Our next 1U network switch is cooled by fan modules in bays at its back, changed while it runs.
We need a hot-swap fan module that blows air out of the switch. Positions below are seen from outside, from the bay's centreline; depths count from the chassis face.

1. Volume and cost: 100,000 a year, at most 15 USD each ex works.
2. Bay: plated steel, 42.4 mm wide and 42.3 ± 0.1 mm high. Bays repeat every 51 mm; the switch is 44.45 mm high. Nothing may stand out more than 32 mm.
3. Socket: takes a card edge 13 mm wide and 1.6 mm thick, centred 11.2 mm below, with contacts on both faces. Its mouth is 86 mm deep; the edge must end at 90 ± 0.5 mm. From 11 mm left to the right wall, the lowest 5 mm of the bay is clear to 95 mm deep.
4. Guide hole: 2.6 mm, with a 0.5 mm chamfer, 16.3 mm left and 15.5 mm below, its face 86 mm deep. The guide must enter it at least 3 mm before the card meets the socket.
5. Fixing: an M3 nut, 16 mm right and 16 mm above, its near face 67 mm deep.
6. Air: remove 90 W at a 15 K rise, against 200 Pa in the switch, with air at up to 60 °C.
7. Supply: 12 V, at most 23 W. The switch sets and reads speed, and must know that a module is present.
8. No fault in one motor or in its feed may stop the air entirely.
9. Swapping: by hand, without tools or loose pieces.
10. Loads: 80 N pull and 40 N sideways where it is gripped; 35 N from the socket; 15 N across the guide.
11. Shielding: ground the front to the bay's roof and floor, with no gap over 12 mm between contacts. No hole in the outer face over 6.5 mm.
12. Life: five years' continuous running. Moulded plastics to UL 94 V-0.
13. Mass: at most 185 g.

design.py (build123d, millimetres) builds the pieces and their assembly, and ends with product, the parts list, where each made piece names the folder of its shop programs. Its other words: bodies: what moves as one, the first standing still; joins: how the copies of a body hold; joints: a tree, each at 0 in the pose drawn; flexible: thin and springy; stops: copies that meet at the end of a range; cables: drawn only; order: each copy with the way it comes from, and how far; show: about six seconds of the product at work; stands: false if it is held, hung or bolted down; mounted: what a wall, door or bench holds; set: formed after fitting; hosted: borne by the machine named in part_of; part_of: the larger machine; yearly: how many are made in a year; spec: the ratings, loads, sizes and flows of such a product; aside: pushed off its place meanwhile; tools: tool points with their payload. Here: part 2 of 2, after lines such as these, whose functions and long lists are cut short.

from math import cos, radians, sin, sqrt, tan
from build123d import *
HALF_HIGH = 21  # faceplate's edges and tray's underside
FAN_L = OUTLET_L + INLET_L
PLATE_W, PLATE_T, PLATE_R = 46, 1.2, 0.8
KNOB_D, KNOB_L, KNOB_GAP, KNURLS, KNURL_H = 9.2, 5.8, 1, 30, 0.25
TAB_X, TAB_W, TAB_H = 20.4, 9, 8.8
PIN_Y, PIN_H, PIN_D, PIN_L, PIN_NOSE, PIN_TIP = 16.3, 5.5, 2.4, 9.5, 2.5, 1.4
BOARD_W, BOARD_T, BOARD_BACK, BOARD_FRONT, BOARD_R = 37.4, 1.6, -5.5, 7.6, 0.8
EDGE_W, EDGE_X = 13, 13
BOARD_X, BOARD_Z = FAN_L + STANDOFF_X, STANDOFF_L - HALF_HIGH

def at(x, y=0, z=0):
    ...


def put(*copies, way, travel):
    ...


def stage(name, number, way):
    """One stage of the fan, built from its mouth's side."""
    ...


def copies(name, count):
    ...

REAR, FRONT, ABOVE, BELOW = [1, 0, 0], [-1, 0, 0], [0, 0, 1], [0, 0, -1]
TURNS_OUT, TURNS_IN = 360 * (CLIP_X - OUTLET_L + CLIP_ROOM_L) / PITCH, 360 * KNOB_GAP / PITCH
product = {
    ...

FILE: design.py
    "order": [
        *put("Faceplate-1", way=FRONT, travel=10),
        *put(*copies("Spacer", 4), "Handle-1", way=FRONT, travel=15),
        *put(*copies("Handle lock washer", 2), *copies("Handle screw", 2), "EMI spring shield-1", way=REAR, travel=20),
        *stage("Outlet", 2, FRONT),
        *stage("Inlet", 1, REAR),
        {"group": "fan", "steps": [
            *put("@Outlet stage", "@Inlet stage", way=REAR, travel=12),
            *put("Lead sleeve-1", "Lead tape-1", way=BELOW, travel=8),
            *put("Rating label-1", way=ABOVE, travel=5)]},
        *put("@fan", way=REAR, travel=70),
        {"group": "bracket", "steps": [
            *put("Rear bracket-1", "Guide pin-1", way=REAR, travel=10),  # a hollow punch bears on the pin's collar, and a horn forms the head
            *put(*copies("Standoff", 2), way=BELOW, travel=12)]},
        {"put": ["@bracket"], "path": [[0, 0, -2], [15, 0, -2]]},  # the leads pass below its guard's ring, and are loaded into the plug before the board comes
        *put(*copies("Tie screw", 3), "Thumbscrew-1", way=FRONT, travel=80),
        # The clip goes on through the hook's window while the thumbscrew is pushed home
        {"put": ["Retaining clip-1"], "path": [[KNOB_GAP, 0, 0], [KNOB_GAP, -7, 7]], "aside": {"Thumbscrew-1": [KNOB_GAP, 0, 0]}},
        {"group": "board", "steps": [*put("Connector board-1", "Board label-1", way=ABOVE, travel=5), *put("Header-1", way=BELOW, travel=6),
                                     *put("Lead plug-1", way=FRONT, travel=6)]},
        *put("@board", way=REAR, travel=30),  # it slides in over the standoffs to meet the plug, so the leads need no slack
        *put(*copies("Board washer", 2), *copies("Board lock washer", 2), *copies("Board screw", 2), way=ABOVE, travel=35),
        *put("Serial label-1", way=[0, -1, 0], travel=5),
    ],
    "show": [
        {"move": {"thumbscrew": -TURNS_OUT}, "seconds": 1},
        {"move": {"thumbscrew": TURNS_IN}, "seconds": 1.5},
        {"move": {"inlet fan": 2160, "outlet fan": -1640}, "seconds": 4, "steady": True},
    ],
    "spec": {
        "size": [124, PLATE_W, 43], "grams": 167, "volts": 12, "watts": 20.4,
        "mates": [["Inlet housing-1", "fan 40"], ["Thumbscrew-1", "M3"]],
        "swap": {"pull": FRONT, "grip": "Handle-1", "release": "thumbscrew", "tools": False, "undo": ["Thumbscrew-1"]},
        "air": {"in": REAR, "watts": 100, "rise": 15},
        "loads": [{"on": "Handle-1", "newtons": 100, "way": FRONT}, {"on": "Handle-1", "newtons": 50, "way": [0, 1, 0]},
                  {"on": "Connector board-1", "newtons": 40, "way": FRONT, "at": at(BOARD_X + EDGE_X, 0, BOARD_Z + BOARD_T / 2)},
                  {"on": "Guide pin-1", "newtons": 20, "way": ABOVE, "at": at(FAN_L + TAB_X + PIN_L - PIN_NOSE, PIN_Y, PIN_H - HALF_HIGH)}],
    },
}
